**Background**

Our series of small play figures lacks a pet that a child can take for a walk on a table or floor. We need a walking toy puppy with a leash and a bone. One fingertip on its back pushes it along and also works its head, eyes and tail.

**Goals**

- The legs stride as the puppy rolls along, at least 12° each way.
- The same fingertip, about 10 mm wide, nods the head through at least 20° and turns it at least 25° each way, with no more than 1 N. The head stays where the finger leaves it.
- The eyes shift as the head turns. The tail swings at least 45°.
- The mouth takes up the bone from the floor when the head is lowered to it. The leash joins at the neck and comes off again when pulled, with no catch to work.

**Constraints**

- Volume: 200,000 sets a year.
- Factory cost: at most 2.00 US dollars a set, without the pack.
- The puppy stays within 130 mm long, 55 mm wide and 70 mm high with its head straight, wherever the tail stands. The set fits the series' pack, 210 by 220 by 60 mm.
- The set weighs at most 40 g.
- The puppy doesn't fall over on a surface that leans 10° to any side.
- It survives a finger's 20 N across and 30 N down, and knocks of 10 N on head, tail or legs. The ears stay on at a pull of 90 N.
- Indoor play, with damp hands and drops from a table.
- EN 71-1 and ASTM F963, for ages three and up.
- The maker is a toy moulder with hand assembly. A mould may have two side slides at most, and the benches have only nests and small presses.

The designer's answer:

**What one fingertip has to do**

The finger is the only drive. It must push without nodding the head by accident, and steer the head without effort. It will also press far harder than either job needs. So I want a control that moves at a few tenths of a newton, holds its place, and passes 20 or 30 N into the body instead of the neck.

**Rolling and striding**

Feet that really step need ratchets or a shifting balance, so the puppy rolls and its legs only swing. One wide wheel under the belly is the cheapest support. But the head, about 10 g of a 31 g puppy, moves the centre of mass some 3 mm sideways when it turns. With a 10 mm wheel and the mass 23 mm up, that leaves (5 − 3)/23, or 5° before it falls. The brief asks for 10°. Four wheels reach 9.7 mm from the middle; a fuller count of the masses gives about 13° with the head turned.

Wheels outside the legs would hide the paws, and their axles would have to cross the swinging legs. I put each wheel between flank and leg, with a crank pin on its outer face. The pin runs between two ribs inside the leg. At a radius of 4.5 mm it sits as far out as the 11.4 mm hub allows. The front leg pivots 12.1 mm from the axle and swings asin(4.5/12.1) = 22° each way; the hind leg, at 18.6 mm, swings 14°. The 15 mm wheels make one stride every 47 mm.

All four wheels are one acetal moulding, with a soft tyre and a 4.2 mm journal that runs in a 4.4 mm slot of the belly. The axle is 2 mm steel, knurled at both ends, so that the cranks stay half a turn apart. Journal drag is about 0.30 N × 0.3 × 2.1/7.5 = 0.03 N at the floor.

**A stick that holds still until asked**

A dish fixed rigidly to the head would be simplest, but every push would then load the neck. Instead, dish, 7 mm ball and a downward arm form one acetal stick, seated between the body halves. Its tip passes through a ring on the neck's tiller. Fore and aft nods the head; sideways turns it. The dish's hollow is 11.8 mm across, for the 10 mm fingertip.

A nylon shoe presses the ball into its seat. Its spring, of 0.4 mm wire, gives 1.5 N. Friction at shoe and seat is 2 × 0.2 × 1.5 N × 3.5 mm = 2.1 N·mm, or 0.26 N at the dish, 8 mm above the ball. That is well above the rolling drag, so a push rolls the puppy and leaves its head alone. To move the head, the finger presses down on the dish's rim, 6 mm out, with 2.1/6 = 0.35 N or a little more. The dish stands 13 mm behind the front axle, so a finger that rests in it also keeps the hind wheels down.

The stick needs 17 to 18° of lean for the full head turn, and meets its own stop at 20°. The head's own stop comes first; under a hard finger the arm then gives a little, and the rest of the load ends in the shells. If a child holds the head still, 20 N on the dish puts 20 × 8/14.5 = 11 N on the tiller. Over 7 mm, on a root of 2.5 by 2.3 mm, that is about 35 MPa, and nearer 40 with its rounded corners. Acetal yields at about 60. The stick is weakest where its 3.2 mm arm leaves the ball: 11 N × 11 mm on 3.2 mm³ is 38 MPa, and some 50 with the twist of a sideways push. A finger's 30 N down on the rim turns it with 30 × 6 = 180 N·mm, against 20 × 8 = 160 for the push: some 56 MPa with the twist, before the sharp corner at the ball counts. The arm must be thicker there, with a radius.

**Carrying the head**

The head hangs about 24 mm ahead of the nod axis: 0.098 N × 24 = 2.4 N·mm, more than the ball's friction should hold alone. A counterweight 10 mm behind the axis would weigh 24 g and take the set past 40 g. A thin tension spring does it instead: some 0.22 N on an 11 mm lever.

The neck is a dome of two ABS halves that nods on pins of the body, through 25°. An acetal swivel turns inside it, 33° each way. Both motions end on moulded ribs. A 10 N knock up under the nose, 42 mm out, puts 44 N on the nod's stop; its lug, 5 by 1.7 mm, sees about 22 MPa. A sideways knock puts some 80 N on a turn rib, over about 2 by 5 mm.

The dome also works the rest. A steel pin in its roof, 4 mm behind the turn axis, holds back the fork of the eye link. On eye cranks of 8.4 mm that gives asin(4 sin 33°/8.4) = 15° of gaze. A second link runs from a 9.6 mm crank on the dome to one of 4.2 mm on the tail, so 25° of nod becomes about 57° of tail. That link is bowed, so a forced tail bends the link until it meets the ends of its slot.

**Bone and leash**

Magnets need no catch. The bone can be swallowed, so its magnet is a ferrite block with an estimated flux index of 45 kG²·mm², against a limit of 50. The stronger neodymium discs, 5 by 6 mm in the muzzle and 4 by 3 at the nape, sit behind bonded caps inside the head. The leash ends in a steel stud that enters an eye of the collar, which points 30° upward to keep the leash off back and dish.

**Moulds, materials and the cost aim**

At 200,000 a year steel moulds pay, and nearly every shape is an injection moulding. Body, legs and head are ABS with walls of 1.2 mm, or 1 mm in the legs, and one degree of draft. The body halves draw sideways, so pivots, ball seat and bearings come out of the mould finished. The limit of two side slides isn't shown yet for every mould; the swivel's must be laid out first.

Screws would allow repair, but they add pieces and bench time. The cost aim decides for dowels and solvent. Moving pieces near the seams are mostly acetal or nylon, which the solvent doesn't weld. Ears, collar, tag and tyres are TPE, the leash PP and the tail PVC. The pins are headed from C10C wire and zinc plated against damp hands. Magnets are bought. There is no wiring.

**Putting it together**

Tyres go on the wheels, and both wheels are pressed on each axle between dies that set the cranks. Each leg lies in a nest while its pin is pressed in from inside the body half. The head is built complete with its swivel and closed in the dome; the finger pin drops in last, with the fork in view. The swivel's lugs are heat-staked in the head; the benches lack a heated tool, so the maker must agree to one or the lugs must snap. Neck, stick, springs, tail and link go into the left half, and the right half closes over them dry. The puppy is tried, then solvent runs into the seam. With the cranks upright, the wheel sets slide up the belly slots and through notches in the soles, and two caps are bonded in. After that nothing inside can be serviced.

**Check against the brief**

- Stride: met, 22° in front and 14° behind, against 12°.
- Head: met, 25° of nod and 33° of turn each way, against 20° and 25°. Tail: met, about 57° against 45°. Eyes: met, 15° each way.
- Finger force and a head that stays put: to be tested; I expect 0.4 to 0.6 N down on the dish's rim.
- Taking up the bone: to be tested. I estimate 11 mN of pull from 8 mm, against 6 mN of weight.
- Leash: to be tested; I expect it to let go at 0.6 to 0.7 N.
- Size: met, about 116 mm long with the tail down, 46 wide over the legs and 61 high with the tail up, against 130, 55 and 70. Pack: met; on its side, head straight, the puppy is 46 mm deep against 60, with room beside it for leash and bone.
- Mass: met on an estimate of 33 g against 40.
- 10° lean: to be tested; forward, 0.2 × 32.8 = 6.6 mm over 23 gives 16°; the narrow track is the price of wheels inside the legs.
- Finger loads, knocks and drops: to be tested, once the stick's arm is stronger. How hard a 10 N knock on a paw pries at its pressed pin is still to be worked out.
- Damp hands: to be tested; the pins are plated, but the two springs inside are bare steel and should be stainless.
- Ears at 90 N: to be tested. The tab's net section sees about 8 MPa, so the TPE grade matters.
- Standards: to be tested. The bone's flux margin is thin, and the head's bonds must never free a neodymium disc.
- Moulds and benches: two side slides are still to be shown for every mould; the benches' limit is missed until the maker agrees to a heated tool or the swivel's lugs snap.
- Cost: not costed; pieces and bench time must be priced against 2.00 dollars. Bonded seams, one wheel for four places, one eye and one bone half for two each, and moulded bearings serve it.

Three more points stay open. Only about a fifth of the weight rests on the hind wheels, so a dirty axle or a tight leg can make them slide unless the finger presses down; the legs' drag must be measured, and the rump weighted if they do. The seam's solvent attacks PVC and welds the ABS dome, so it must stay out of the tail's slot and the neck's opening. The neck spring is fiddly to hook on by hand.

design.py (build123d, millimetres) builds the pieces and their assembly, and ends with product, the parts list, where each made piece names the folder of its shop programs. Part 1 of 2:

FILE: design.py
"""Walking toy puppy with leash and bone: pushed along by the dish on its back, which also works head, eyes and tail."""

from collections import namedtuple
from functools import cache
from math import asin, atan2, cos, degrees, hypot, pi, radians, sin, sqrt, tan

from build123d import *


# x is the dog's left, y its rear. Pairs are (y, z) unless they say otherwise.
# A row is a section from edge 0 to edge 1 that swells by thick along x. full: 2 an ellipse, more is squarer; keel: more of it at edge 0;
# toes: depth of the paw's grooves; egg: thicker toward edge 0; fold: a broad hollow down the middle of the outer face.
Row = namedtuple("Row", "y0 z0 y1 z1 thick full keel toes x0 x1 egg fold", defaults=(2, 0, 0, 0, 0, 0, 0))
# A lump is a rounded mass that blends into those before it (a negative blend hollows them); off the middle it is a pair.
Lump = namedtuple("Lump", "at radii full blend lean", defaults=(2, 0, 0))

WALL, RIB, TIE = 1.2, 1, 0.9  # tie: ribs and boss walls behind faces that show
DRAFT, RIB_DRAFT, SHUT_DRAFT = 1, 0.6, 3  # on walls, on ribs, and in openings where steel shuts on steel
PLAY, GLUE, GAP = 0.1, 0.05, 0.3  # a side: in bearings, in bonded seats, round what moves in an opening
END_FLOAT, STRETCH = 0.15, 0.15  # end play; how far a soft ring is drawn out, a side
BITE, GRIP = 0.03, 0.08  # oversize of a pressed pin's shank: in ABS and acetal, in PP
KNURL_PITCH, KNURL_RISE = 0.3, 0.15  # straight knurl of the pressed steel pins; rise: how much larger than the shank its crests are rolled
LEAD = 0.3
SKIRT = 1  # half bodies begin this far behind their parting, which gives the rim its draft
TO_WALL = 12  # bosses and ribs run on until they meet the wall
DOWEL_D, SMALL_DOWEL_D, DOWEL_L = 1.6, 1.2, 1.6

# Torso
TORSO = [Row(-13.6, 2, -7, 39, 11.6, 2.7, 3.5), Row(-9.8, 2.3, -3.8, 39, 11.4, 2.8, 3.5), Row(-2, 2.5, 1, 39, 11.2, 2.9, 3), Row(8, 2.5, 8, 39, 11.2, 3, 3),
         Row(16, 2.5, 16, 37.5, 11, 2.9, 3), Row(24, 2.5, 24, 42, 11.2, 2.6, 3), Row(32, 2.5, 32, 43.5, 11.3, 2.6, 3), Row(40, 2.5, 40, 41, 11.2, 2.6, 3),
         Row(47.5, 4, 47.5, 39, 11.2, 2.6, 2), Row(51.5, 11, 51.5, 41, 11.2, 2.6)]
TORSO_ENDS = ((6.5, 0, 0), (10.5, 0, 0))
CHEST_AT, CHEST_NORMAL, CHEST_ROUND = (0, -7.9, 20), (0.46, -1, 0.46), 1.5  # the rim round the neck, swept back for the turning head
TUFTS = [((7.6, 7.6, 35.7), (9.4, 12.6, 32.8)), ((8.7, 7, 34.6), (10.4, 11.5, 30.1)), ((9.7, 6.2, 32.8), (10.7, 10.1, 28.8))]  # shoulder fur: root, tip
TUFT_W, TUFT_H = 1.5, 0.5
BELLY_TUFTS, BELLY_TUFT_W, BELLY_TUFT_H = [((10.3, y, 8.6), (8.8, y + 2.2, 4.4)) for y in (15, 18.4, 21.8)], 2.2, 0.8
BODY_DOWELS = [((-6.4, 11.5), 180), ((18.5, 6.8), 270), ((46.7, 20), 0), ((32, 38.5), 90)]  # place, and angle toward its wall
BODY_DOWEL_L = 3.5  # they meet their holes before any pivot does

# Wheels and legs
WHEEL_R, TYRE_SEAT_R, TYRE_W, TYRE_ROUND, FLANGE_R, FLANGE_W, HUB_R, HUB_H = 7.5, 6.2, 1.7, 0.4, 7, 0.9, 5.7, 0.9
AXLES = {"front": (1.2, WHEEL_R), "hind": (34, WHEEL_R)}
ARCH_R, ARCH_X, WHEEL_X, LEG_X = 8.1, 7.7, 8, 11.8
JOURNAL_D, JOURNAL_X, THRUST_W, JOURNAL_FOOT_W, WHEEL_WEB = 4.2, 4.4, 0.7, 7.6, 1.5
AXLE_CAP_L, AXLE_CAP_W, AXLE_CAP_H = 13, 5.7, 2.7  # each wheel set goes up a slot in the belly, which a cap shuts
AXLE_D, AXLE_L, KNURL_L = 2, 19, 4.5
CRANK_R, CRANK_D, CRANK_X = 4.5, 2.3, 14.6
PIVOTS = {"front": (3, 19.5), "hind": (35.5, 26)}
LEG_PIN_D, LEG_PIN_TIP_D, LEG_PIN_TIP_L, LEG_PIN_HEAD_D, LEG_PIN_HEAD_H, LEG_PIN_KNURL_L = 3.4, 2.2, 4.5, 4.8, 0.8, 3.7
PIVOT_BOSS_D, PIVOT_BOSS_X, LEG_SOCKET_D, LEG_WALL = 7.2, 14, 4.8, 1
LEGS = {"front": [Row(-9.6, -15.7, 9, -17.3, 11, 3.1, toes=0.055, egg=-0.1), Row(-9.7, -14.4, 10, -15.2, 10.8, 3, toes=0.055, egg=-0.1),
                  Row(-8.9, -11, 10.6, -11, 10, 2.9, toes=0.05, egg=-0.1), Row(-4.4, -8.5, 9, -8.5, 8.4, 2.9), Row(-4.4, -5, 9.5, -5, 8.6, 2.7),
                  Row(-5.7, 0, 10.4, 0, 9.3, 2.5), Row(-6.1, 5, 10.1, 5, 9.6, 2.4), Row(-5.2, 8.7, 8, 8, 9.5, 2.3), Row(-4.8, 11.5, 7.4, 10.6, 9.5, 2.3)],
        "hind": [Row(-9.6, -22.4, 9.9, -24, 10.1, 3.2, toes=0.035), Row(-10.1, -20.4, 10.4, -21.6, 9.9, 3.2, toes=0.035),
                 Row(-11.5, -17, 11.1, -17, 9.8, 3, toes=0.03), Row(-6, -14, 11.3, -14, 9, 2.9), Row(-7, -10, 11.8, -10, 9.9, 2.7),
                 Row(-9.5, -4, 12.5, -4, 10, 2.6), Row(-9, 3, 10.3, 3, 10, 2.5), Row(-8.1, 6, 8.2, 6, 11, 2.4), Row(-7.6, 8.2, 8, 8.9, 11, 2.4)]}
LEG_ENDS = {"front": ((2.2, 0.8, 0.8), (7, 0, 0)), "hind": ((2.2, 0.8, 0.8), (8, 0, 0))}
SOLE_DRAFT, TOE_GROOVES = 1.5, (122, 152)  # the grooves: degrees round the paw, from the heel
CRANK_POSE = {"front": 82, "hind": -30}  # the left cranks, from straight down toward the rear

# Neck, from the nod axis: the dome nods on pins of the body halves, the swivel turns in the dome
NOD_AT, NOD_RANGE, TURN = (2, 27.5), (-22, 3), 33
DOME_R, DOME_FLAT = 9, 8.6
NOD_PIN_D, NOD_PIN_L, NOD_BOSS_D = 3, 2.2, 5.2
DOME_NOTCH, NOTCH_X = [(-8.4, -8), (-1.2, -4.6), (3.2, 2), (5.5, 10), (14, 10), (14, -12), (-8.4, -12)], 5.6
DOME_DOWELS = [(2.2, 7.2), (-5.65, -5.45)]  # one in the roof, one under the lower bearing
SWIVEL_AT, SWIVEL_R, SWIVEL_H, SWIVEL_BACK = (-7, 1.5), 6, 8, 2.4
SPINDLE_D, PLATE, SNOUT_R, SNOUT_SLOT_W = 2.8, 1.5, 3.7, 8.6
WING, TURN_RIB_X, TURN_RIB_T = 2.6, 3.3, 2.4  # the swivel's wings stop on two ribs of the dome
STEM_W, STEM_H, STEM_L, TUNNEL_W, TUNNEL_H, FUNNEL = 10, 4.4, 8.5, 8, 2, (0.6, 1.2)  # funnel: wider a side, deep
STAKE_W, STAKE_H = 1.9, 1  # the heads of the two lugs that are heat-staked inside the head
TILLER_L, TILLER_DROP, TILLER_HEEL, TILLER_NECK, TILLER_ROUND = 8.2, 11, 6.4, 2.4, 0.55  # heel: its rear face
TILLER_W, TILLER_T, TILLER_FOOT_T = 2.5, 2.3, 1.2  # 20 N on the dish of a held head asks 40 MPa of the acetal
RING_D, RING_H, RING_FLARE = 5.3, 1.6, 26
FINGER_R, FINGER_D, FINGER_L, FINGER_HEAD_D, FINGER_HEAD_H, FINGER_SEAT = 4, 1.5, 6.9, 2.4, 0.5, 7.4  # the dome's steel pin for the eye link
LUG_T, LINK_LUG_W, STOP_LUG_W, STOP_LUG_ANGLE, STOP_R, STOP_RIB = 1.7, 2.6, 5, -18, 9.6, (1.6, 5)
# The neck spring pulls a horn of the left dome down with 0.15 to 0.24 N, and so carries the head's weight to within 0.6 N mm
HORN_AT, HORN_D, HORN_HOLE_D, ANCHOR_AT, ANCHOR_D, ANCHOR_FOOT_D, ANCHOR_L = (11.5, 1), 2.8, 0.9, (12.6, 5.4), 1.4, 2.2, 3  # horn: along and across the lug
NECK_SPRING_D, NECK_SPRING_WIRE, NECK_SPRING_COILS, NECK_SPRING_PULL = 2.1, 0.15, 33, 11  # pull: how far it is drawn out
GUARD_D = 1.6  # a pin of the right half, just over the anchor, keeps the spring from sliding off

# Stick and dish, from the ball. Spring and shoe press the ball into its seat with 1.5 N: its friction, 2 N mm, holds what the neck spring leaves over.
STICK_AT, BALL_D, BALL_CORE_D, SHANK_D, FIN = (15, 32.5), 7, 2.6, 3.8, (1.6, 5, 2.4)  # fin: thick, reach, high
ARM_D, ARM_KNEE, ARM_BEND, TIP_D, TIP_RAKE, TIP_DOWN = 3.2, (-1.5, 0.5), 4, 2.4, 11, 4
TIP_POINT_L, TIP_TAPER = 2, 18  # the point stays in the ring with the head up and turned, and clears the wheel arch with it down
ELBOW_D, ELBOW_UP, ELBOW_BACK = 3.4, 3, 0.4
SHOE_D, SHOE_FACE, SHOE_BACK = 5, 2.7, 6.4
SPRING_D, SPRING_WIRE, SPRING_L, SPRING_FREE, SPRING_COILS = 4.8, 0.4, 4.5, 6, 3
SEAT_T, SEAT_H, SEAT_RAMP = 2.2, 4.4, (1.6, 2.2)  # the spring's seat on the left half; ramp: rise, length
SOCKET = [(-4.7, -2.5), (-1.5, -4.4), (4.5, -4.4), (5.5, -3.8), (12.1, -3.8), (12.1, 3.8), (9.6, 3.8), (11.4, 9.5), (-7.4, 9.5), (-7.4, 2.7), (-4.7, 2.7)]  # its back leans with the well's flare
SOCKET_CORES = [(-2, -1.8, 4.2, 1.8), (6, 0.55, 10.9, 2.45), (6, -2.45, 10.9, -0.55)]  # two corners of each
SHANK_STOPS, ARM_WINDOW, LEAN_STOP = (9, -11), (-27, -3), 20  # front and rear; the stick's own stops spare the linkage a hard finger
DISH_D, DISH_TOP, DISH_H, DISH_DEPTH, DISH_RIM, DISH_FOOT_D, DISH_RAKE = 13.2, 9.9, 4.2, 1.9, 0.7, 8, 6
DISH_SPOT_D, DISH_SPOT_DEPTH = 3.6, 0.05
WELL_AT, WELL_D, WELL_FLARE = (1.1, 3.6), 14.5, 18

# Tail, from its pivot
TAIL = [Row(-1.2, 3.6, 3.1, -2.5, 2.9), Row(1.6, 6.2, 7, -0.5, 2.9), Row(5.1, 9.4, 12, 3.4, 2.9), Row(7.6, 12.9, 16, 9.2, 2.9),
        Row(9.2, 16.4, 17, 15.7, 2.8), Row(9.7, 20, 15.8, 21, 2.4), Row(9.4, 23.4, 14, 24.7, 2), Row(8.8, 25.8, 12.4, 27, 1.7)]
TAIL_ENDS = ((1, 1, 1), (2.2, 0, 0))
TAIL_AT, TAIL_HUB_R, TAIL_W, KNOB_D, KNOB_X, KNOB_COLLAR_D, KNOB_BOSS_D = (44.5, 32.5), 5.3, 6, 2.8, 6, 4.2, 4.8
TAIL_CORE_D, TAIL_CORE_R, TAIL_CORE_ANGLES = 1.8, 3.4, (125, 180, 235)
TAIL_SLOT = [(-1.7, 3.4), (3, 9.5), (14, 9.5), (14, -8.8), (-1, -4.2)]  # its two ends stop the tail at 9 and -53 degrees, just past its stroke
DOME_CRANK, TAIL_CRANK = (6.5, -7), (1.6, -3.9)
LINK_PIN_D, LINK_EYE_D, LINK_T, LINK_W, LINK_FRONT_X, LINK_REAR_X, LINK_JOGGLE = 1.6, 3.8, 1.2, 1.6, 7.4, 3.2, (8, 20)
LINK_BOW = 10  # the bow gives 4 mm at 2 N, so a forced tail reaches its stops with link and pins unharmed

# Head, from the middle of its seam
HEAD_AT = (-17.5, 3)  # from the swivel
SKULL = [Lump((0, 0, 1.4), (14.3, 13.3, 12), 2.1), Lump((0, 0, -4.9), (14.8, 11.1, 12.9), 2.2, 3),  # crown, cheeks
         Lump((0, -7.8, -8), (4.7, 10.8, 4), 2.5, 6, 4), Lump((3.3, -10, -12.2), (4.8, 8.2, 4.8), 2.5, 5, 4),  # bridge, flews
         Lump((0, -6, -15.3), (4.8, 11.2, 2.5), 2.3, 1.5)]  # chin
EYE_SOCKETS = Lump((5.2, -7.4, -1), (5.75, 5.7, 5.7), 2, 1.5)
LIP_CLEFT = Lump((0, -19.2, -13), (0.9, 1.7, 3.4), 2, -1.6, 14)
BACK_DEPTH = 0.88  # of the face's
FORELOCK_AT, FORELOCK_TILT, CROWN_R = (0, -7, 11.7), 59, 12.5
LOCKS = [[(-5.3, -0.7, 0.7, 1.4), (-3.7, -2.1, 1.3, 1.8), (-1.5, -3, 2.3, 1.9), (0.6, -2.7, 4.9, 2), (3.4, -2.2, 4.6, 1.7), (5.8, -1.8, 3.2, 1.3)],  # (along, right edge, left edge, height)
         [(-2.2, -1.5, 0.1, 2.7), (-0.2, -2.3, 0.6, 2.7), (2, -3.2, 1.2, 2.4), (4.4, -3.4, 2, 2), (6, -2.8, 2.2, 1.6)]]
LASHES, LASH_W, LASH_H = [((8.9, -10.7, -1.6), (11.2, -8.4, 2.3)), ((8.7, -10.8, -3), (12, -7.5, -0.2))], 1.7, 0.5
MOUTH, MOUTH_FLOOR = [(0, -14.1), (-1.7, -15.7), (1.7, -15.7)], -15.7  # (x, z)
NOSE = [Row(-1.2, -3, 1.2, -3, 2.3), Row(-2, -1.9, 2, -1.9, 2.9), Row(-3.7, -0.5, 3.7, -0.5, 3.5, 2.3), Row(-3.9, 1, 3.9, 1, 3.6, 2.3),
        Row(-3.9, 2.5, 3.9, 2.5, 3.5, 2.3)]
NOSE_AT, NOSE_ENDS = (-17.2, -8.9), ((1, 0, 0), (2.4, 0, 0))
NOSE_PEG_D, NOSE_PEG_L, NOSE_PEG_UP, MUZZLE_INSIDE = 2, 2, 0.6, -15.8
MUZZLE_MAGNET, NAPE_MAGNET, MAGNET_AT = (5, 6), (4, 3), (-14.8, -13.4)  # neodymium N45
CAP_D, CAP_H = 5.6, 2.2  # each magnet is shut in by a cap, bonded on the shoulder of a straight counterbore
CHEEK_DOWEL, CHEEK_BOSS_ANGLE, EAR_DOWEL_D, EAR_DOWEL_L = (7.8, -10.6), -45, 2.4, 3.8  # (x, z)
KEEPER_W, KEEPER_H = 1.2, 5.4

# Eyes and ears
EYE_X, EYE_AT, EYE_R, EYE_GAP = 5.15, (-7.4, -1), 5, 0.25
EYE_OPENING = (6, -0.95, 3.85, 4.25)  # x, z and half axes
EYE_BACK, EYE_WALL, EYE_SPINDLE_D, EYE_SPINDLE_L, EYE_COLLAR_D, EYE_SEAT, EYE_CRANK = 1.4, 1.4, 1.6, 1.3, 2.4, 5.35, 8.4
EYE_BAR_W, EYE_BAR_T, TINE_W = 3, 1.2, 0.9
PAD_INNER, PAD_OUTER, PAD_T, CARRIER_FOOT, CARRIER_T, SPINE, CARRIER_DOWEL_X = 1.4, 6.85, 1.4, 2.8, 2.6, (2.2, 2.8), 2.9  # spine: wide, deep
EAR = [Row(0.4, -18.6, 1.9, -19, 1, x0=11, x1=12.1), Row(-5.1, -14.8, 2.7, -14.7, 1.3, x0=12.2, x1=12.9), Row(-9.8, -11, 4.3, -10.4, 1.7, x0=11.7, x1=14.3),
       Row(-9, -6.2, 4.7, -6.2, 2, x0=12.7, x1=16.8), Row(-5.4, -2.5, 4, -2.4, 2.3, x0=15.7, x1=19.4, egg=0.1),
       Row(-8.5, 0.5, 2.4, 1.2, 3.2, x0=16.1, x1=20.1, egg=0.3), Row(-12.4, 4, 5, 4.7, 3.9, x0=15.2, x1=18.2, egg=0.5, fold=0.5),
       Row(-8.8, 7.7, 7, 8, 3.3, x0=13, x1=14.9, egg=0.5, fold=0.9)]
EAR_ENDS, EAR_CAMBER, EAR_SPLAY = ((2, 0, 0), (3.4, 0.62, 0)), 0.3, 30
EAR_ROOT, EAR_TAB, EAR_TAB_SPAN = (10, 3.5), (6, 3.6), (5.8, 16.7)  # (out, up), (wide, thick), (from, to) as the ear lies; for a pull of 90 N

# Collar and tag, in the head's frame
COLLAR_AT, COLLAR_IN, COLLAR_OUT, COLLAR_W, COLLAR_ROUND = (10.4, -5), 8, 10.2, 2.2, 0.6
# The leash finds the nape magnet through the collar's eye, which points upward so that the leash clears back and dish with the head raised
CATCH_AT, CATCH_RISE, CATCH_COVER, CATCH_LUG_D = (9.3, 7.6), 30, 0.9, 6.2
NUB_H, NUB_W, NUB_T = 0.7, 2.2, 1  # two nubs of the collar catch in windows of its spigot
HOOK_AT, HOOK_D, HOOK_KNOB_D, HOOK_HALF, HOOK_STRAP_D = (5.4, -20.5), 1.8, 2.8, 2.1, 2.2
TAG_W, TAG_H, TAG_KNOB_R, TAG_WAIST, TAG_SWEEP, TAG_T, TAG_DROP, TAG_LOOP_D, TAG_RIM, TAG_PANEL = 14.4, 8, 2.6, 5.4, 2, 1.8, 5.3, 4.4, 0.8, 0.3

# Leash and bone
LEASH_AT, LEASH_ANGLE, LEASH_L, LEASH_TIP_L, LEASH_BEND, LEASH_BEND_R = (0, -49.9), 60.5, 73.2, 9.2, 40, 3  # at: (x, y)
STRAP_W, STRAP_H, STRAP_ROUND, STRAP_FLARE, RIB_PITCH, RIB_W, RIB_PROUD = 2.4, 2.8, 0.4, (3.8, 2.4), 0.8, 0.45, 0.1  # flare: wide, long
REST_D, REST_H, REST_DISH_R, REST_DISH_DEPTH = 8, 3.8, 5.5, 0.9
LOOP_D, LOOP_L, LOOP_W, LOOP_ROOT, LOOP_ROUND, LOOP_ARCH = 2.3, 6.3, 13, (-1, 2.5), 1.4, 1
LEASH_TIP_D, LEASH_BARREL_L, LEASH_STEP, STUD_HEAD_D, STUD_HEAD_H = 3.7, 4.6, 0.5, 3.3, 0.6
STUD_D, STUD_L, STUD_KNURL_L = 2, 5, 4
BONE_AT, BONE_ANGLE = (-10.6, -32.8), 41  # at: (x, y)
BONE_L, BONE_W, BONE_KNOB_R, BONE_WAIST, BONE_SWEEP, BONE_R = 20.6, 7.8, 2.35, 4.8, 9, 2.3
# The bone can be swallowed, so its magnet is ferrite: even bare, its flux index is under the 50 kG2 mm2 that ASTM F963 and EN 71-1 allow
BONE_MAGNET, BONE_DOWEL_X, BONE_DOWEL_L = (10, 2.5, 2), 7.4, 1

X, Y, Z = Vector(1, 0, 0), Vector(0, 1, 0), Vector(0, 0, 1)
FAR = 120


def solve(gap, low, high):
    """Where gap changes from below zero to above."""
    for _ in range(22):
        mid = (low + high) / 2
        low, high = (mid, high) if gap(mid) < 0 else (low, mid)
    return (low + high) / 2


def polar(r, angle, about=(0, 0)):
    return about[0] + r * cos(radians(angle)), about[1] + r * sin(radians(angle))


def peg(at, way, d, length, draft=DRAFT):
    """A round boss or hole, d across at its start, that narrows by its draft."""
    plane, end = Plane(origin=at, z_dir=way), d / 2 - length * tan(radians(draft))
    return Solid.make_cone(d / 2, end, length, plane) if draft else Solid.make_cylinder(d / 2, length, plane)


def pin(at, way, d, length, draft=0):
    """A pin with a lead-in at its tip."""
    body = peg(at, way, d, length, draft)
    tip = max(body.edges().filter_by(GeomType.CIRCLE), key=lambda e: e.arc_center.dot(Vector(way)))
    return body.chamfer(LEAD, None, [tip])


def ball(at, r, way=Z):
    return Solid.make_sphere(r, Plane(origin=at, z_dir=way))


def block(low, high):
    return Solid.make_box(*(Vector(high) - Vector(low)), Plane(low))


def beyond(at, way):
    """All that lies on one side of a plane."""
    return Solid.make_cylinder(FAR, FAR, Plane(origin=at, z_dir=way))


def oblong(u0, v0, u1, v1):
    return [(u0, v0), (u1, v0), (u1, v1), (u0, v1)]


def prism(plane, corners, length, draft=0):
    face = Face(Wire.make_polygon([plane.from_local_coords(c) for c in corners]))
    face = face if face.normal_at().dot(plane.z_dir) * length > 0 else -face
    return Solid.extrude_taper(face, plane.z_dir * length, draft) if draft else Solid.extrude(face, plane.z_dir * length)


def wall_boss(at, out, way, d):
    """A round-ended boss or pocket that runs along way, and on toward out at its full width."""
    with BuildPart() as part:
        with BuildSketch(Plane(origin=Vector(at) + out * 3, x_dir=out, z_dir=way)):
            SlotCenterToCenter(6, d)
        extrude(amount=16, taper=-DRAFT)
    return part.part


def post(at, out, way, d, bore=0):
    """A slim post, or a tube that is cored down to the wall, along way; a thin rib ties it to the side wall toward out."""
    with BuildPart() as part:
        with BuildSketch(Plane(origin=at, x_dir=out, z_dir=way)):
            Circle(d / 2)
            Rectangle(7, TIE, align=(Align.MIN, Align.CENTER))
        extrude(amount=16, taper=-RIB_DRAFT)
        if bore:
            add(peg(at, way, bore, 16, RIB_DRAFT), mode=Mode.SUBTRACT)
    return part.part


def dowel_tube(at, out, way, bore):
    return post(at, out, way, bore + 2 * TIE, bore)


def loft_rings(rings, closed=True):
    """A smooth solid through rings of points; open rings are shut by a line. The two end rings are laid flat."""
    wires = []
    for k, ring in enumerate(rings):
        if k in (0, len(rings) - 1):
            middle = sum(ring, Vector()) / len(ring)
            normal = sum(((a - middle).cross(b - middle) for a, b in zip(ring, ring[1:] + ring[:1])), Vector()).normalized()
            ring = [p - normal * (p - middle).dot(normal) for p in ring]
        curve = Edge.make_spline(ring, periodic=closed, parameters=list(range(len(ring) + closed)), tol=1e-7)
        wires.append(Wire([curve] if closed else [curve, Edge.make_line(ring[-1], ring[0])]))
    return Solid.make_loft(wires)


def fair(rows, u, degree=3):
    """The row at u (0 to 1) on the B-spline that has these rows as its control points."""
    spans = len(rows) - degree
    k = min(int(u * spans), spans - 1)
    knot = lambda i: min(max(i - degree, 0), spans) / spans
    points = [list(r) for r in rows[k:k + degree + 1]]
    for level in range(1, degree + 1):
        for j in range(degree, level - 1, -1):
            t = (u - knot(j + k)) / (knot(j + k + 1 + degree - level) - knot(j + k))
            points[j] = [a + (b - a) * t for a, b in zip(points[j - 1], points[j])]
    return Row(*points[-1])


def flow(rows, ends, half=False, inset=0, degree=3, camber=0, rake=0, stations=30, count=24):
    """A loft through the faired rows. ends: (depth, share of width left, share of thickness left) rounds each end.
    half: only the +x side; inset: the wall's inside; camber: more swell outward than inward; rake: draft for a flat first end."""
    middle = lambda r: Vector(r.x0 + r.x1, r.y0 + r.y1, r.z0 + r.z1) / 2

    @cache
    def section(u):
        row, wide, thick = fair(rows, u, degree), 1, 1
        for end, (depth, width_left, thick_left) in zip((rows[0], rows[-1]), ends):
            arc = sqrt(1 - max(1 - (middle(row) - middle(end)).length / depth, 0) ** 2)
            wide, thick = wide * (width_left + (1 - width_left) * arc), thick * (thick_left + (1 - thick_left) * arc)
        return row, middle(row), Vector(row.x1 - row.x0, row.y1 - row.y0, row.z1 - row.z0) * wide / 2, (row.thick + half * SKIRT) * thick

    def spot(u, a):
        row, centre, across, thick = section(u)
        full = row.full + row.keel * sin(a / 2) ** 4
        r = (abs(cos(a)) ** full + abs(sin(a)) ** full) ** (-1 / full)
        r *= 1 - row.toes * sum(2 ** -(((degrees(a) - groove) / 7) ** 2) for groove in TOE_GROOVES)
        c, s = r * cos(a), r * sin(a)
        swell = thick * (s * (1 - row.egg * c) + camber * s * s - row.fold * max(s, 0) ** 6)
        return centre + across * c * (1 - 0.03 * half * s) + X * (swell - half * SKIRT) + Z * swell * rake

    def normal(u, a):
        return (spot(u, a + 0.05) - spot(u, a - 0.05)).cross(spot(u + 2e-5, a) - spot(u - 2e-5, a)).normalized()

    inward = -inset if normal(0.5, pi / 2).X > 0 else inset
    along = [(1 - cos(pi * (k + 0.4) / (stations - 0.2))) / 2 for k in range(stations)]
    around = [pi * k / count for k in range(count + 1)] if half else [2 * pi * k / count - pi / 2 for k in range(count)]
    return loft_rings([[spot(u, a) + normal(u, a) * inward if inset else spot(u, a) for a in around] for u in along], closed=not half)


def strand(root, tip, out, width, height):
    """A pointed lock of hair that stands out toward out."""
    along = Vector(tip) - Vector(root)
    plane = Plane(origin=root, z_dir=along, x_dir=Vector(out) - along * along.dot(Vector(out)) / along.length ** 2)
    rows = [Row(-width * w, along.length * t, width * w, along.length * t, height * h, x0=bow, x1=bow)
            for t, w, h, bow in ((0, 0.5, 1, 0), (0.35, 0.65, 1.2, 0.15), (0.7, 0.45, 1, 0.2), (1, 0.12, 0.3, 0))]
    return flow(rows, ((1.5, 0, 0), (0.5, 0, 0)), stations=9, count=10).moved(plane.location)


def depth_in(lumps, x, y, z):
    """How far a point lies outside the blended lumps."""
    def soft(a, b, k):
        return min(a, b) - max(k - abs(a - b), 0) ** 3 / (6 * k * k)

    def one(lump, side):
        v, w, lean = y - lump.at[1], z - lump.at[2], radians(lump.lean)
        q = [abs(t / r) + 1e-9 for t, r in zip((x - side * lump.at[0], v * cos(lean) + w * sin(lean), w * cos(lean) - v * sin(lean)), lump.radii)]
        k = sum(t ** lump.full for t in q) ** (1 / lump.full)
        return (k - 1) / hypot(*((t / k) ** (lump.full - 1) / r for t, r in zip(q, lump.radii)))

    total = one(lumps[0], 1)
    for lump in lumps[1:]:
        d = soft(one(lump, 1), one(lump, -1), 1) if lump.at[0] else one(lump, 1)
        total = soft(total, d, lump.blend) if lump.blend > 0 else -soft(-total, d, -lump.blend)
    return total


def sculpt(lumps, heart, reach, way, inset=0, depth=1, rings=22, count=56):
    """The blended lumps on one side (way) of y = 0, lofted through rings round the point heart (x, z); reach is their rough size."""
    start, grid = -way * SKIRT * bool(inset), []
    gap = lambda p: depth_in(lumps, p[0], p[1] / depth, p[2]) + way * p[1] * tan(radians(DRAFT)) + inset
    for i in range(rings):
        rise, ring = radians(87) * i / (rings - 1), []
        for k in range(count // 2 + 1):
            a = 2 * pi * k / count
            ray = (reach[0] * cos(rise) * sin(a), way * reach[1] * sin(rise), -reach[2] * cos(rise) * cos(a))
            point = lambda t: (heart[0] + ray[0] * t, start + ray[1] * t, heart[1] + ray[2] * t)
            ring.append(Vector(point(solve(lambda t: gap(point(t)), 0.2, 1.8))))
        grid.append(ring + [Vector(-p.X, p.Y, p.Z) for p in ring[-2:0:-1]])
    return loft_rings(grid)


# Where the linkage stands
SWIVEL = Vector(0, NOD_AT[0] + SWIVEL_AT[0], NOD_AT[1] + SWIVEL_AT[1])
STICK = Vector(0, *STICK_AT)
RING = Vector(0, TILLER_L, -TILLER_DROP)
STICK_TIP = SWIVEL + RING - STICK
TIP_WAY = Z.rotate(Axis.X, -TIP_RAKE)
EYE_LINK_Z = -HEAD_AT[1]
EYE_TURN = -degrees(asin(FINGER_R * sin(radians(TURN)) / EYE_CRANK))
LINK_FROM = Vector(0, NOD_AT[0] + DOME_CRANK[0], NOD_AT[1] + DOME_CRANK[1])
LINK_TO = Vector(0, TAIL_AT[0] + TAIL_CRANK[0], TAIL_AT[1] + TAIL_CRANK[1])
LINK_L = (LINK_TO - LINK_FROM).length
EAR_FRAME = Rot(0, -EAR_SPLAY, 0)
EAR_PIN = Vector(EAR_ROOT[0], 0, EAR_ROOT[1]).rotate(Axis.Y, -EAR_SPLAY)
HEAD_DOWELS = [(Vector(s * x, 0, z), Vector(s * cos(radians(angle)), 0, sin(radians(angle))), d, length, play)  # place, toward its wall, size, play in its hole
               for x, z, angle, d, length, play in ((EAR_PIN.X, EAR_PIN.Z, EAR_SPLAY, EAR_DOWEL_D, EAR_DOWEL_L, GLUE), (*CHEEK_DOWEL, CHEEK_BOSS_ANGLE, DOWEL_D, DOWEL_L, PLAY)) for s in (1, -1)]
NAPE = COLLAR_AT[0] + COLLAR_W
CATCH, CATCH_WAY = Vector(0, *CATCH_AT), Y.rotate(Axis.X, CATCH_RISE)
NAPE_FLOOR = CATCH - CATCH_WAY * CATCH_COVER
NAPE_REACH = Vector(0, NAPE_MAGNET[1], NAPE_MAGNET[0]).rotate(Axis.X, CATCH_RISE).Z, Vector(0, NAPE_MAGNET[1], -NAPE_MAGNET[0]).rotate(Axis.X, CATCH_RISE).Y  # high, long, as it lies tilted
NAPE_CAP = NAPE_FLOOR - CATCH_WAY * NAPE_MAGNET[1] / 2 - Y * NAPE_REACH[1] / 2
MUZZLE_CAP = Vector(0, MAGNET_AT[0] + MUZZLE_MAGNET[1] + PLAY, MAGNET_AT[1])
CAP_BOSS_D = CAP_D + 2 * TIE
FLOOR, ROOF = (SWIVEL_AT[1] + side * (SWIVEL_H / 2 + 2 * PLAY) for side in (-1, 1))  # of the swivel's room in the dome
HORN = Vector(NOTCH_X + LUG_T / 2, *HORN_AT).rotate(Axis.X, STOP_LUG_ANGLE)
ANCHOR = Vector(HORN.X, *ANCHOR_AT)
NECK_SPRING_WAY = (HORN + (0, *NOD_AT) - ANCHOR).normalized()
NECK_SPRING_L = (HORN + (0, *NOD_AT) - ANCHOR).length - (HORN_D + ANCHOR_D) / 2
LEG_PIN_L = PIVOT_BOSS_X - LEG_X + PLAY + END_FLOAT  # head to shoulder
AXLE_CAP_Z = WHEEL_R - JOURNAL_D / 2 - PLAY
STICK_ELBOW = STICK_TIP + TIP_WAY * ELBOW_UP
DISH_FRAME = Rot(DISH_RAKE, 0, 0)
LINK_PLAN = [(-LINK_FRONT_X, -LINK_EYE_D), (-LINK_FRONT_X, LINK_JOGGLE[0]), (-LINK_REAR_X, LINK_JOGGLE[1]), (-LINK_REAR_X, LINK_L + LINK_EYE_D)]  # (x, y)
EYE_TAB_Z = EYE_LINK_Z - EYE_AT[1] - EYE_BAR_T - END_FLOAT  # the middle of an eye's crank, under the link
PAD_SPANS = ((EYE_AT[1] + EYE_SEAT, EYE_AT[1] + EYE_SEAT + PAD_T), (EYE_AT[1] - EYE_SEAT - PAD_T, EYE_AT[1] - EYE_SEAT))
CARRIER_DOWELS = [Vector(s * CARRIER_DOWEL_X, EYE_AT[0], EYE_AT[1] - EYE_SEAT - CARRIER_FOOT / 2 - 0.2) for s in (1, -1)]
SPINE_Y = EYE_AT[0] + CARRIER_T + 0.2
HOOK_KNEE = Vector(0, HOOK_AT[0] + HOOK_HALF, HOOK_AT[1])
HOOK_ROOT = Vector(0, COLLAR_AT[0] + 0.9, COLLAR_AT[1] - COLLAR_OUT + 0.6)
STRAP_WAY = X.rotate(Axis.Z, LEASH_BEND)
LEASH_END = STRAP_WAY * LEASH_L + X * LEASH_TIP_L
FORELOCK = Pos(FORELOCK_AT) * Rot(0, 0, -90) * Rot(0, -FORELOCK_TILT, 0)
NOSE_FRAME = Pos(0, *NOSE_AT) * Rot(0, 0, -90)


def slot_angle(leg):
    """The crank's channel in a leg points from its pivot to the axle."""
    return degrees(atan2(AXLES[leg][0] - PIVOTS[leg][0], PIVOTS[leg][1] - AXLES[leg][1]))


def crank_at(leg, side):
    return polar(side * CRANK_R, CRANK_POSE[leg] - 90, AXLES[leg])


def leg_angle(leg, side):
    y, z = crank_at(leg, side)
    return degrees(atan2(y - PIVOTS[leg][0], PIVOTS[leg][1] - z)) - slot_angle(leg)


def stick_pose():
    """Side lean, then fore-and-aft tilt, of the stick whose tip passes through the tiller's ring."""
    ring = SWIVEL + RING.rotate(Axis.Z, TURN) - STICK
    lean = degrees(atan2(-ring.X, -ring.Z))
    return lean, solve(lambda t: TIP_WAY.cross(ring.rotate(Axis.Y, -lean).rotate(Axis.X, -t) - STICK_TIP).X, -20, 20)


# Body halves
@cache
def torso(inset=0):
    normal = Vector(CHEST_NORMAL).normalized()
    with BuildPart() as part:
        add(flow(TORSO, TORSO_ENDS, True, inset=inset, stations=32))
        add(beyond(Vector(CHEST_AT) - normal * inset, normal), mode=Mode.SUBTRACT)
        if not inset:
            chest = part.faces().filter_by(lambda f: f.normal_at().get_angle(normal) < 0.1)[0]
            fillet(chest.edges().filter_by(lambda e: e.center().X > 0), CHEST_ROUND)
        add([wall_boss((ARCH_X - inset, *at), -Z, X, 2 * (ARCH_R + inset)) for at in AXLES.values()], mode=Mode.SUBTRACT)
    return part.part


def body_openings(more=0):
    """The openings in the seam: for the dome, its snout, the dish (a well, on whose floor it stops), the tail and its hub."""
    snout = oblong(-2 * DOME_R, NOD_AT[1] + FLOOR - PLATE - 0.8 - more, SWIVEL.Y + 1, NOD_AT[1])
    tail = [(TAIL_AT[0] + y * (1 + more / 4), TAIL_AT[1] + z * (1 + more / 4)) for y, z in TAIL_SLOT]
    slot, well = TAIL_W / 2 + GAP + more, STICK + (0, WELL_AT[0], WELL_AT[1] - more)
    return [ball((0, *NOD_AT), DOME_R + GAP + more, Y),
            prism(Plane.YZ.offset(SNOUT_SLOT_W / 2 + more), snout, -SNOUT_SLOT_W, -SHUT_DRAFT),
            peg(well - Z / 2, Z, WELL_D + 2 * more, TO_WALL, -WELL_FLARE) & beyond(well, Z.rotate(Axis.Y, -SHUT_DRAFT)),
            prism(Plane.YZ.offset(slot), tail, -TAIL_W, -SHUT_DRAFT),
            peg((slot, *TAIL_AT), -X, 2 * (TAIL_HUB_R + more) + GAP + PLAY, TAIL_W, -SHUT_DRAFT)]


def axle_rebates(more=0):
    """The seats of the axle caps, open toward the floor."""
    half, end, top = AXLE_CAP_W / 2 + GLUE + more, AXLE_CAP_L / 2 + GLUE + more, AXLE_CAP_Z + more
    return [prism(Plane.YZ.offset(end), oblong(y - half, 1.5, y + half, top), -end - 1, -SHUT_DRAFT).cut(beyond(Z * top, Z)) for y, _ in AXLES.values()]


def stick_window(way, d, front, rear):
    """Where a shank of the stick sweeps, from the middle of the ball along way."""
    walls = [-Y.rotate(Axis.X, front).rotate(Axis.Z, DRAFT), Y.rotate(Axis.X, rear).rotate(Axis.Z, -DRAFT), X.rotate(Axis.Y, LEAN_STOP * way.Z)]
    return peg(STICK, way, 2 * BALL_D, BALL_D * 0.7, 0).cut(*(beyond(STICK + out * d / 2, out) for out in walls))


def stick_socket():
    """The hollows of the block that holds ball, shoe and spring; the ball bears at the front and has play elsewhere."""
    y, z = STICK_AT
    cores = [prism(Plane.YZ, oblong(y + a, z + low, y + b, z + high), TO_WALL, RIB_DRAFT) & torso(WALL) for a, low, b, high in SOCKET_CORES]
    return [ball(STICK, BALL_D / 2, X), ball(STICK, BALL_D / 2 + PLAY, Y) & beyond(STICK - Y * BALL_D / 3, Y), peg(STICK, Y, SHOE_D + 2 * PLAY, SHOE_BACK + SPRING_L, 0),
            *cores, stick_window(Z, SHANK_D, *SHANK_STOPS), stick_window(-Z, ARM_D + PLAY, *ARM_WINDOW)]


@cache
def body_shell():
    """The outside and the hollow that both halves share, as the left one."""
    with BuildPart() as hollow:
        add(torso(WALL))
        add([wall_boss((JOURNAL_X, *at), -Z, X, JOURNAL_FOOT_W) for at in AXLES.values()], mode=Mode.SUBTRACT)
    with BuildPart() as outside:
        add(torso())
        add([peg((PIVOT_BOSS_X, *at), -X, PIVOT_BOSS_D, PIVOT_BOSS_X - DOME_R, -DRAFT) for at in PIVOTS.values()])
        add([strand(root, tip, (1, 0, 0.5), TUFT_W, TUFT_H) for root, tip in TUFTS])
        add([strand(root, tip, (1, 0, -0.4), BELLY_TUFT_W, BELLY_TUFT_H) for root, tip in BELLY_TUFTS])
        add(beyond((0, 0, 0), -X), mode=Mode.SUBTRACT)
    return outside.part, hollow.part


def body_half(bosses):
    outside, hollow = body_shell()
    socket = prism(Plane.YZ, [(STICK.Y + y, STICK.Z + z) for y, z in SOCKET], TO_WALL, -RIB_DRAFT)
    with BuildPart() as part:
        add(outside)
        add(hollow.cut(socket, peg((DOME_R, *NOD_AT), X, NOD_PIN_D + WALL, TO_WALL, -DRAFT), *bosses), mode=Mode.SUBTRACT)
        add(body_openings(), mode=Mode.SUBTRACT)
        add([peg((DOME_FLAT + END_FLOAT, *NOD_AT), X, NOD_PIN_D + 0.9, 0.7, 0), pin((DOME_FLAT + 0.5, *NOD_AT), -X, NOD_PIN_D, NOD_PIN_L + 0.5)])
        for room in stick_socket():
            add(room, mode=Mode.SUBTRACT)
        with BuildSketch(Plane.YZ):
            with Locations(*((y, 0) for y, _ in AXLES.values())):
                SlotCenterToCenter(2 * WHEEL_R, JOURNAL_D + 2 * PLAY, rotation=90)
        extrude(amount=WHEEL_X, mode=Mode.SUBTRACT)
        add(axle_rebates(), mode=Mode.SUBTRACT)
        for at in PIVOTS.values():
            add(peg((LEG_X, *at), -X, LEG_PIN_HEAD_D + GAP, LEG_X - WHEEL_X, -DRAFT), mode=Mode.SUBTRACT)
            add(peg((WHEEL_X, *at), X, LEG_PIN_D + 2 * PLAY, TO_WALL, 0), mode=Mode.SUBTRACT)
    return part.part


def tail_bearing(x, d):
    return peg((x, *TAIL_AT), X, d, TO_WALL, -DRAFT).cut(peg((x, *TAIL_AT), X, KNOB_D + 2 * PLAY + GLUE, TO_WALL, RIB_DRAFT))


def make_left_body():
    """It carries the dowels, the two stops of the nod, the neck spring's anchor and the stick spring's seat."""
    (thick, length), (rise, run), y = STOP_RIB, SEAT_RAMP, STICK.Y + SHOE_BACK + SPRING_L
    stop = lambda side: prism(Plane.YZ.offset(NOTCH_X + 2 * PLAY), oblong(STOP_R - thick / 2, side * STOP_LUG_W / 2, STOP_R + thick / 2, side * (STOP_LUG_W / 2 + length)), TO_WALL, -RIB_DRAFT)
    bosses = [stop(side).moved(Pos(0, *NOD_AT) * Rot(STOP_LUG_ANGLE + end, 0, 0)) for end, side in zip(NOD_RANGE, (-1, 1))]
    bosses += [post((0, *at), Y.rotate(Axis.X, angle), X, DOWEL_D + 2 * PLAY) for at, angle in BODY_DOWELS]
    foot = ANCHOR + X * (NECK_SPRING_D / 2 + PLAY)
    seat = oblong(y, STICK.Z - SEAT_H / 2, y + SEAT_T, STICK.Z + SEAT_H / 2)
    bosses += [tail_bearing(TAIL_W / 2 + END_FLOAT, KNOB_BOSS_D), peg(foot, X, ANCHOR_FOOT_D, TO_WALL, -DRAFT), prism(Plane.YZ, seat, TO_WALL, -RIB_DRAFT)]
    with BuildPart() as part:
        add(body_half(bosses))
        add([pin((0.5, *at), -X, DOWEL_D, BODY_DOWEL_L + 0.5) for at, _ in BODY_DOWELS])
        add(pin(foot + X * GAP, -X, ANCHOR_D, ANCHOR_L + NECK_SPRING_D / 2))
        # The seat backs the spring's whole end coil; its ramp shortens the spring as that is pushed in
        add(prism(Plane.YZ, seat, -SPRING_D / 2 - run, RIB_DRAFT).cut(beyond((-SPRING_D / 2, y, 0), (-rise, -run, 0))))
    return part.part


def make_right_body():
    """Its boss for the tail also keeps the link on its pin, and its guard the neck spring on its anchor; its socket is open at the rear for the stick spring's seat."""
    guard = Vector(0, *ANCHOR_AT) + Z * ((ANCHOR_D + GUARD_D) / 2 + GAP)
    bosses = [dowel_tube((0, *at), Y.rotate(Axis.X, angle), X, DOWEL_D + 2 * PLAY) for at, angle in BODY_DOWELS]
    bosses.append(tail_bearing(LINK_REAR_X + LINK_T + 2 * PLAY, 2 * (hypot(*TAIL_CRANK) - 2 * GAP) - LINK_PIN_D))
    bosses.append(post(guard, -Z, X, GUARD_D + 2 * PLAY))
    y, half = STICK.Y + SHOE_BACK + SPRING_L, SEAT_H / 2 + GAP
    with BuildPart() as left:
        add(body_half(bosses))
        add(pin(guard + X * 0.5, -X, GUARD_D, ANCHOR.X - NECK_SPRING_D / 2 - GAP + 0.5, RIB_DRAFT))
        add(prism(Plane.YZ, oblong(y - 1, STICK.Z - half, y + SEAT_T, STICK.Z + half), SPRING_D / 2 + SEAT_RAMP[1] + GAP, RIB_DRAFT), mode=Mode.SUBTRACT)
    return mirror(left.part, Plane.YZ)


def make_axle_cap():
    """From the face that seats in the belly and keeps the journals in their slots."""
    end, half = AXLE_CAP_L / 2, AXLE_CAP_W / 2
    middle = half + end * tan(radians(SHUT_DRAFT))
    with BuildPart() as part:
        with BuildSketch():
            Polygon((end, half), (0, middle), (-end, half), (-end, -half), (0, -middle), (end, -half), align=None)
        extrude(amount=-AXLE_CAP_H)
        chamfer(part.edges().group_by(Axis.Z)[-1], LEAD)
        fillet(part.edges().group_by(Axis.Z)[0].filter_by(Axis.Y), RIB / 2)
        with BuildSketch():
            RectangleRounded(AXLE_CAP_L - 4 * RIB, AXLE_CAP_W - 2 * WALL, RIB / 2)
        extrude(amount=WALL - AXLE_CAP_H, taper=DRAFT, mode=Mode.SUBTRACT)
    return part.part


# Legs, from their pivot on the inner face
@cache
def leg_form(leg, inset=0):
    return flow(LEGS[leg], LEG_ENDS[leg], True, inset=inset, rake=tan(radians(SOLE_DRAFT)), stations=30, count=36)


def leg_channel(leg, more=0):
    """The notch in the sole, and the U of ribs in which the wheel's crank runs."""
    reach = hypot(*(a - p for a, p in zip(AXLES[leg], PIVOTS[leg])))
    top, half = CRANK_R - reach + CRANK_D / 2 + 0.4, CRANK_D / 2 + PLAY + more
    notch = block((-2, -half, -2 * reach), (CRANK_X - LEG_X + 0.4 + more, half, top - 3))
    flank = [(half, top), (half, -2 * reach), (half + RIB, -2 * reach), (half + RIB, top + RIB)]
    ribs = prism(Plane.YZ, flank + [(-y, z) for y, z in flank[::-1]], TO_WALL, -RIB_DRAFT)
    return [shape.rotate(Axis.X, slot_angle(leg)) for shape in (notch, ribs)]


@cache
def left_leg(leg):
    notch, ribs = leg_channel(leg)
    seat = X * (PIVOT_BOSS_X + END_FLOAT - LEG_X)
    socket = peg(seat, X, LEG_SOCKET_D, TO_WALL, -DRAFT).cut(peg(seat, X, LEG_PIN_TIP_D - BITE, TO_WALL, 0))
    with BuildPart() as part:
        add(leg_form(leg))
        add(beyond((0, 0, 0), -X), mode=Mode.SUBTRACT)
        add(leg_form(leg, LEG_WALL).cut(socket, ribs), mode=Mode.SUBTRACT)
        add([notch, peg(seat, X, LEG_PIN_TIP_D + LEAD, LEAD, 45)], mode=Mode.SUBTRACT)
    return part.part


def make_left_front_leg():
    return left_leg("front")


def make_right_front_leg():
    return mirror(left_leg("front"), Plane.YZ)


def make_left_hind_leg():
    return left_leg("hind")


def make_right_hind_leg():
    return mirror(left_leg("hind"), Plane.YZ)


def knurl(d, low, high):
    """The crests that the dies raise on a shank along z."""
    teeth = round(pi * d / KNURL_PITCH)  # the grooves that they sink between the crests are left out
    return prism(Plane.XY.offset(low), [polar((d + KNURL_RISE * (-1) ** k) / 2, 180 * k / teeth) for k in range(2 * teeth)], high - low)


def headed_pin(head_d, head_h, *shanks, knurl_l=0):
    """From under its head along z; shanks are (d, length) in turn. knurl_l: how far back from the tip it is knurled."""
    with BuildPart() as part:
        Cylinder(head_d / 2, head_h, align=(Align.CENTER, Align.CENTER, Align.MAX))
        for d, length in shanks:
            with Locations(part.faces().sort_by(Axis.Z)[-1].center()):
                Cylinder(d / 2, length, align=(Align.CENTER, Align.CENTER, Align.MIN))
        chamfer([part.edges().sort_by(Axis.Z)[k] for k in (0, -1)], LEAD)
        if knurl_l:
            tip = sum(length for _, length in shanks)
            add(knurl(shanks[-1][0], tip - knurl_l, tip - LEAD))
    return part.part


def make_leg_pin():
    """The knurled tip is pressed in until the shoulder meets the leg, which leaves the pivot its end play."""
    return headed_pin(LEG_PIN_HEAD_D, LEG_PIN_HEAD_H, (LEG_PIN_D, LEG_PIN_L), (LEG_PIN_TIP_D, LEG_PIN_TIP_L), knurl_l=LEG_PIN_KNURL_L)


# Wheels: z is the distance from the dog's middle
def make_wheel():
    face, root, shoulder = WHEEL_X + TYRE_W + FLANGE_W, JOURNAL_D / 2, ARCH_X + END_FLOAT
    web = face + HUB_H - WHEEL_WEB
    with BuildPart() as part:
        with BuildSketch(Plane.XZ) as section:
            Polygon((0, JOURNAL_X), (root - LEAD, JOURNAL_X), (root, JOURNAL_X + LEAD), (root, shoulder), (root + THRUST_W, shoulder),
                    (root + THRUST_W + 0.1, web), (TYRE_SEAT_R - WALL, web), (TYRE_SEAT_R - WALL + 0.1, WHEEL_X), (TYRE_SEAT_R - LEAD, WHEEL_X),
                    (TYRE_SEAT_R, WHEEL_X + LEAD), (TYRE_SEAT_R, WHEEL_X + TYRE_W), (FLANGE_R, WHEEL_X + TYRE_W), (FLANGE_R, face),
                    (HUB_R + 0.2, face), (HUB_R, face + HUB_H), (0, face + HUB_H), align=None)
            fillet(section.vertices().group_by(Axis.Y)[-1].sort_by(Axis.X)[-1], HUB_H)
            fillet(section.vertices().group_by(Axis.X)[-1].sort_by(Axis.Y)[-1], TYRE_ROUND)
            fillet(section.vertices().filter_by(lambda v: abs(v.Y - web) < 0.01), TYRE_ROUND)
        revolve()
        add(pin((CRANK_R, 0, face), Z, CRANK_D, CRANK_X - face))
        add([peg((0, 0, 0), Z, AXLE_D - BITE, AXLE_L / 2, 0), peg((0, 0, JOURNAL_X), Z, AXLE_D + 2 * LEAD, 2 * LEAD, 45)], mode=Mode.SUBTRACT)
    return part.part


def make_tyre():
    with BuildPart() as part:
        with BuildSketch(Plane.XZ) as section:
            with Locations((TYRE_SEAT_R - STRETCH, 0)):
                Rectangle(WHEEL_R - TYRE_SEAT_R + STRETCH, TYRE_W, align=Align.MIN)
            fillet(section.vertices().group_by(Axis.X)[-1], TYRE_ROUND)
        revolve()
    return part.part


def make_axle():
    """Knurled at both ends."""
    with BuildPart() as part:
        Cylinder(AXLE_D / 2, AXLE_L)
        chamfer(part.edges().filter_by(GeomType.CIRCLE), LEAD)
        add([knurl(AXLE_D, low, low + KNURL_L - LEAD) for low in (LEAD - AXLE_L / 2, AXLE_L / 2 - KNURL_L)])
    return part.part


# Neck dome, from the nod axis
def dome_skin(inset=0):
    """A ball with a snout that carries the swivel's bearings."""
    y, low, high, r = SWIVEL_AT[0], FLOOR - PLATE + inset, ROOF + PLATE - inset, SNOUT_R - inset
    with BuildPart() as part:
        add(ball((0, 0, 0), DOME_R - inset, Y))
        add(block((-r, y, low), (r, y + FINGER_R, high)))
        add(peg((0, y, low), Z, 2 * r, high - low, 0))
    return part.part

def dome_notch(more=0):
    return prism(Plane.YZ.offset(NOTCH_X + more), [(y - more, z) for y, z in DOME_NOTCH], -NOTCH_X - 1, -SHUT_DRAFT)


def dome_half(lug):
    y, z = SWIVEL_AT
    layer = lambda low, high, rear, draft: prism(Plane.YZ, oblong(-2 * DOME_R, low, rear, high), TO_WALL, draft)
    stop = prism(Plane.YZ.offset(TURN_RIB_X), oblong(y + WING, FLOOR + TILLER_NECK + 0.5, y + WING + TURN_RIB_T, ROOF + 0.5), TO_WALL, -RIB_DRAFT)
    with BuildPart() as hollow:
        add(ball((0, 0, 0), DOME_R - WALL, Y))
        add([layer(-TO_WALL, FLOOR, y + SWIVEL_BACK + PLAY, -RIB_DRAFT), layer(ROOF, TO_WALL, TO_WALL, -RIB_DRAFT)], mode=Mode.SUBTRACT)
        add(peg((NOTCH_X, 0, 0), X, NOD_BOSS_D, TO_WALL, -DRAFT), mode=Mode.SUBTRACT)
    with BuildPart() as part:
        add(dome_skin())
        add([beyond((0, 0, 0), -X), beyond((DOME_FLAT, 0, 0), X), hollow.part, dome_notch()], mode=Mode.SUBTRACT)
        add(ball((0, y, z), SWIVEL_R + GAP, Z) & layer(FLOOR, ROOF, TO_WALL, RIB_DRAFT), mode=Mode.SUBTRACT)
        add(stop & ball((0, 0, 0), DOME_R - WALL / 2, Y))
        with BuildSketch(Plane.YZ.offset(NOTCH_X)):
            add(lug)
        extrude(amount=LUG_T)
        add(peg((0, y, FLOOR - PLATE - PLAY), Z, SPINDLE_D + 2 * PLAY, ROOF - FLOOR + 2 * (PLATE + PLAY), 0), mode=Mode.SUBTRACT)
        add([peg((0, y + FINGER_R, z), Z, FINGER_D + GLUE, DOME_R, 0), peg((0, 0, 0), X, NOD_PIN_D + 2 * PLAY, DOME_R, 0)], mode=Mode.SUBTRACT)
        add(peg((0, y + FINGER_R, FINGER_SEAT), Z, FINGER_HEAD_D + 2 * PLAY, DOME_R, 0), mode=Mode.SUBTRACT)
    return part.part


def make_left_neck_dome():
    """Its lug swings between the two stops of the nod; the neck spring hooks into the horn at its end."""
    with BuildSketch() as lug:
        with Locations(Rot(0, 0, STOP_LUG_ANGLE)):
            Rectangle(STOP_R + STOP_RIB[0] / 2 - GAP, STOP_LUG_W, align=(Align.MIN, Align.CENTER))
            with Locations((HORN_AT[0] - 1, HORN_AT[1])):
                SlotCenterToCenter(2, HORN_D)
        with Locations((HORN.Y, HORN.Z)):
            Circle(HORN_HOLE_D / 2, mode=Mode.SUBTRACT)
    with BuildPart() as part:
        add(dome_half(lug.sketch))
        add([pin((0.5, *at), -X, SMALL_DOWEL_D, DOWEL_L + GAP) for at in DOME_DOWELS])
    return part.part


def make_right_neck_dome():
    """Its lug carries the tail link."""
    with BuildSketch() as lug:
        SlotCenterPoint(Vector(DOME_CRANK) / 2, DOME_CRANK, LINK_LUG_W)
    with BuildPart() as left:
        add(dome_half(lug.sketch))
        add(pin((NOTCH_X + 1, *DOME_CRANK), X, LINK_PIN_D, LINK_FRONT_X + LINK_T + 0.9 - NOTCH_X - 1))
        add([peg((0, *at), X, SMALL_DOWEL_D + GLUE, DOWEL_L, 0) for at in DOME_DOWELS], mode=Mode.SUBTRACT)
    return mirror(left.part, Plane.YZ)


def make_finger_pin():
    """Its head seats in the dome's roof."""
    return headed_pin(FINGER_HEAD_D, FINGER_HEAD_H, (FINGER_D, FINGER_L))


def swivel_funnel():
    """The lead-in of the tunnel's mouth."""
    flare, deep = FUNNEL
    side = [(-STEM_L, TUNNEL_H / 2 + flare), (deep - STEM_L, TUNNEL_H / 2 - GLUE)]
    return prism(Plane.YZ.offset(-TUNNEL_W / 2), side + [(y, -z) for y, z in side[::-1]], TUNNEL_W)


def swivel_tunnel(front, rear):
    """The eye link's way through the swivel."""
    return prism(Plane.XZ.offset(-front), oblong(-TUNNEL_W / 2, -TUNNEL_H / 2, TUNNEL_W / 2, TUNNEL_H / 2), front - rear, -RIB_DRAFT)


def neck_swivel(lug_w, lug_h):
    """From the turn axis: the stem ends in two lugs, the tiller's ring takes the stick's tip."""
    wings = [Y.rotate(Axis.X, up * RIB_DRAFT).rotate(Axis.Z, side * TURN) for side in (1, -1) for up in (1, -1)]
    with BuildPart() as part:
        Sphere(SWIVEL_R)
        add([beyond(out * WING, out) for out in wings], mode=Mode.SUBTRACT)
        add(block((-DOME_R, HEAD_AT[0] + NAPE, -SWIVEL_H / 2), (DOME_R, SWIVEL_BACK, SWIVEL_H / 2)), mode=Mode.INTERSECT)
        add(block((-STEM_W / 2, -STEM_L, -STEM_H / 2), (STEM_W / 2, -2, STEM_H / 2)))
        with BuildSketch(Plane.XZ.offset(STEM_L)):
            with GridLocations(TUNNEL_W + lug_w, 0, 2, 1):
                Rectangle(lug_w, STEM_H)
        extrude(amount=lug_h)
        chamfer(part.edges().group_by(Axis.Y)[0], LEAD)
        add([pin((0, 0, 0), way, SPINDLE_D, (ROOF - FLOOR) / 2 + PLATE) for way in (Z, -Z)])
        with BuildSketch(Plane.XY.offset(-SWIVEL_H / 2)):
            with Locations((0, TILLER_HEEL)):
                RectangleRounded(TILLER_W, TILLER_HEEL, TILLER_ROUND, align=(Align.CENTER, Align.MAX))
        extrude(amount=TILLER_NECK)
        for z, heel, thick in ((-SWIVEL_H / 2, TILLER_HEEL, TILLER_T), (RING.Z, TILLER_HEEL + PLAY, TILLER_FOOT_T)):
            with BuildSketch(Plane.XY.offset(z)):
                with Locations((0, heel)):
                    RectangleRounded(TILLER_W, thick, TILLER_ROUND, align=(Align.CENTER, Align.MAX))
        loft(ruled=True)
        add(peg(RING - Z * RING_H / 2, Z, RING_D, RING_H, 0))
        add([peg(RING, way, TIP_D + GAP, RING_H / 2 + 0.01, -RING_FLARE) for way in (Z, -Z)], mode=Mode.SUBTRACT)
        add([swivel_tunnel(-STEM_L, SWIVEL_BACK + 1), swivel_funnel()], mode=Mode.SUBTRACT)
    return part.part


def make_neck_swivel():
    """With its lugs staked over the head's sleeve."""
    return neck_swivel(STAKE_W, STAKE_H)


# Stick, from its ball
def make_stick():
    """Dish, ball and arm in one. The fin behind the ball runs in the shoe; the ball is cored from both sides."""
    r, foot, shank, low, middle = DISH_D / 2, DISH_FOOT_D / 2, SHANK_D / 2, DISH_TOP - DISH_H, DISH_TOP - DISH_DEPTH
    (thick, reach, high), elbow = FIN, STICK_ELBOW + Y * ELBOW_BACK
    with BuildPart() as dish:
        with BuildSketch(Plane.XZ):
            with BuildLine():
                ThreePointArc((0, middle), (r / 2, middle + DISH_DEPTH * 0.3), (r - DISH_RIM, DISH_TOP))
                Polyline((r - DISH_RIM, DISH_TOP), (r - 0.2, DISH_TOP), (r, DISH_TOP - LEAD))
                ThreePointArc((r, DISH_TOP - LEAD), (r - 0.6, low + 1.8), (foot, low))
                Polyline((foot, low), (shank + LEAD, low - 0.2), (shank, low - 0.6), (shank, 0), (0, 0), (0, middle))
            make_face()
        revolve()
        add(peg(Z * (middle - DISH_SPOT_DEPTH), Z, DISH_SPOT_D, DISH_DEPTH, -20), mode=Mode.SUBTRACT)
        add(block((-thick / 2, 0, -high / 2), (thick / 2, reach, high / 2)))
    with BuildPart() as part:
        with BuildLine() as path:
            FilletPolyline((0, 0, 0), (0, ARM_KNEE[0], elbow.Z + ARM_KNEE[1]), elbow, radius=ARM_BEND)
        with BuildSketch(Plane(origin=(0, 0, 0), z_dir=path.line % 0)):
            Circle(ARM_D / 2)
        sweep()
        add([ball(elbow, ELBOW_D / 2), peg(STICK_ELBOW, -TIP_WAY, TIP_D, ELBOW_UP + TIP_DOWN, 0), ball((0, 0, 0), BALL_D / 2, X)])
        add(peg(STICK_TIP - TIP_WAY * TIP_DOWN, -TIP_WAY, TIP_D, TIP_POINT_L, TIP_TAPER))
        add(dish.part.moved(DISH_FRAME))
        add([peg(way * WALL / 2, way, BALL_CORE_D, BALL_D, -DRAFT) for way in (X, -X)], mode=Mode.SUBTRACT)
    return part.part


def make_stick_shoe():
    """The spring presses it on the ball. It turns as the stick leans; its slot lets the fin swing fore and aft, but not spin."""
    thick, reach, _ = FIN
    with BuildPart() as part:
        add(pin((0, SHOE_FACE, 0), Y, SHOE_D, SHOE_BACK - SHOE_FACE))
        add(ball((0, 0, 0), BALL_D / 2, X), mode=Mode.SUBTRACT)
        Box(thick + 2 * PLAY, 2 * (reach + GAP), SHOE_D + 1, mode=Mode.SUBTRACT)
    return part.part


def coils(d, wire, length):
    with BuildPart() as part:
        with BuildSketch():
            Circle(d / 2)
            Circle(d / 2 - wire, mode=Mode.SUBTRACT)
        extrude(amount=length)
    return part.part


def make_stick_spring():
    return coils(SPRING_D, SPRING_WIRE, SPRING_L)


def make_neck_spring():
    return coils(NECK_SPRING_D, NECK_SPRING_WIRE, NECK_SPRING_L)
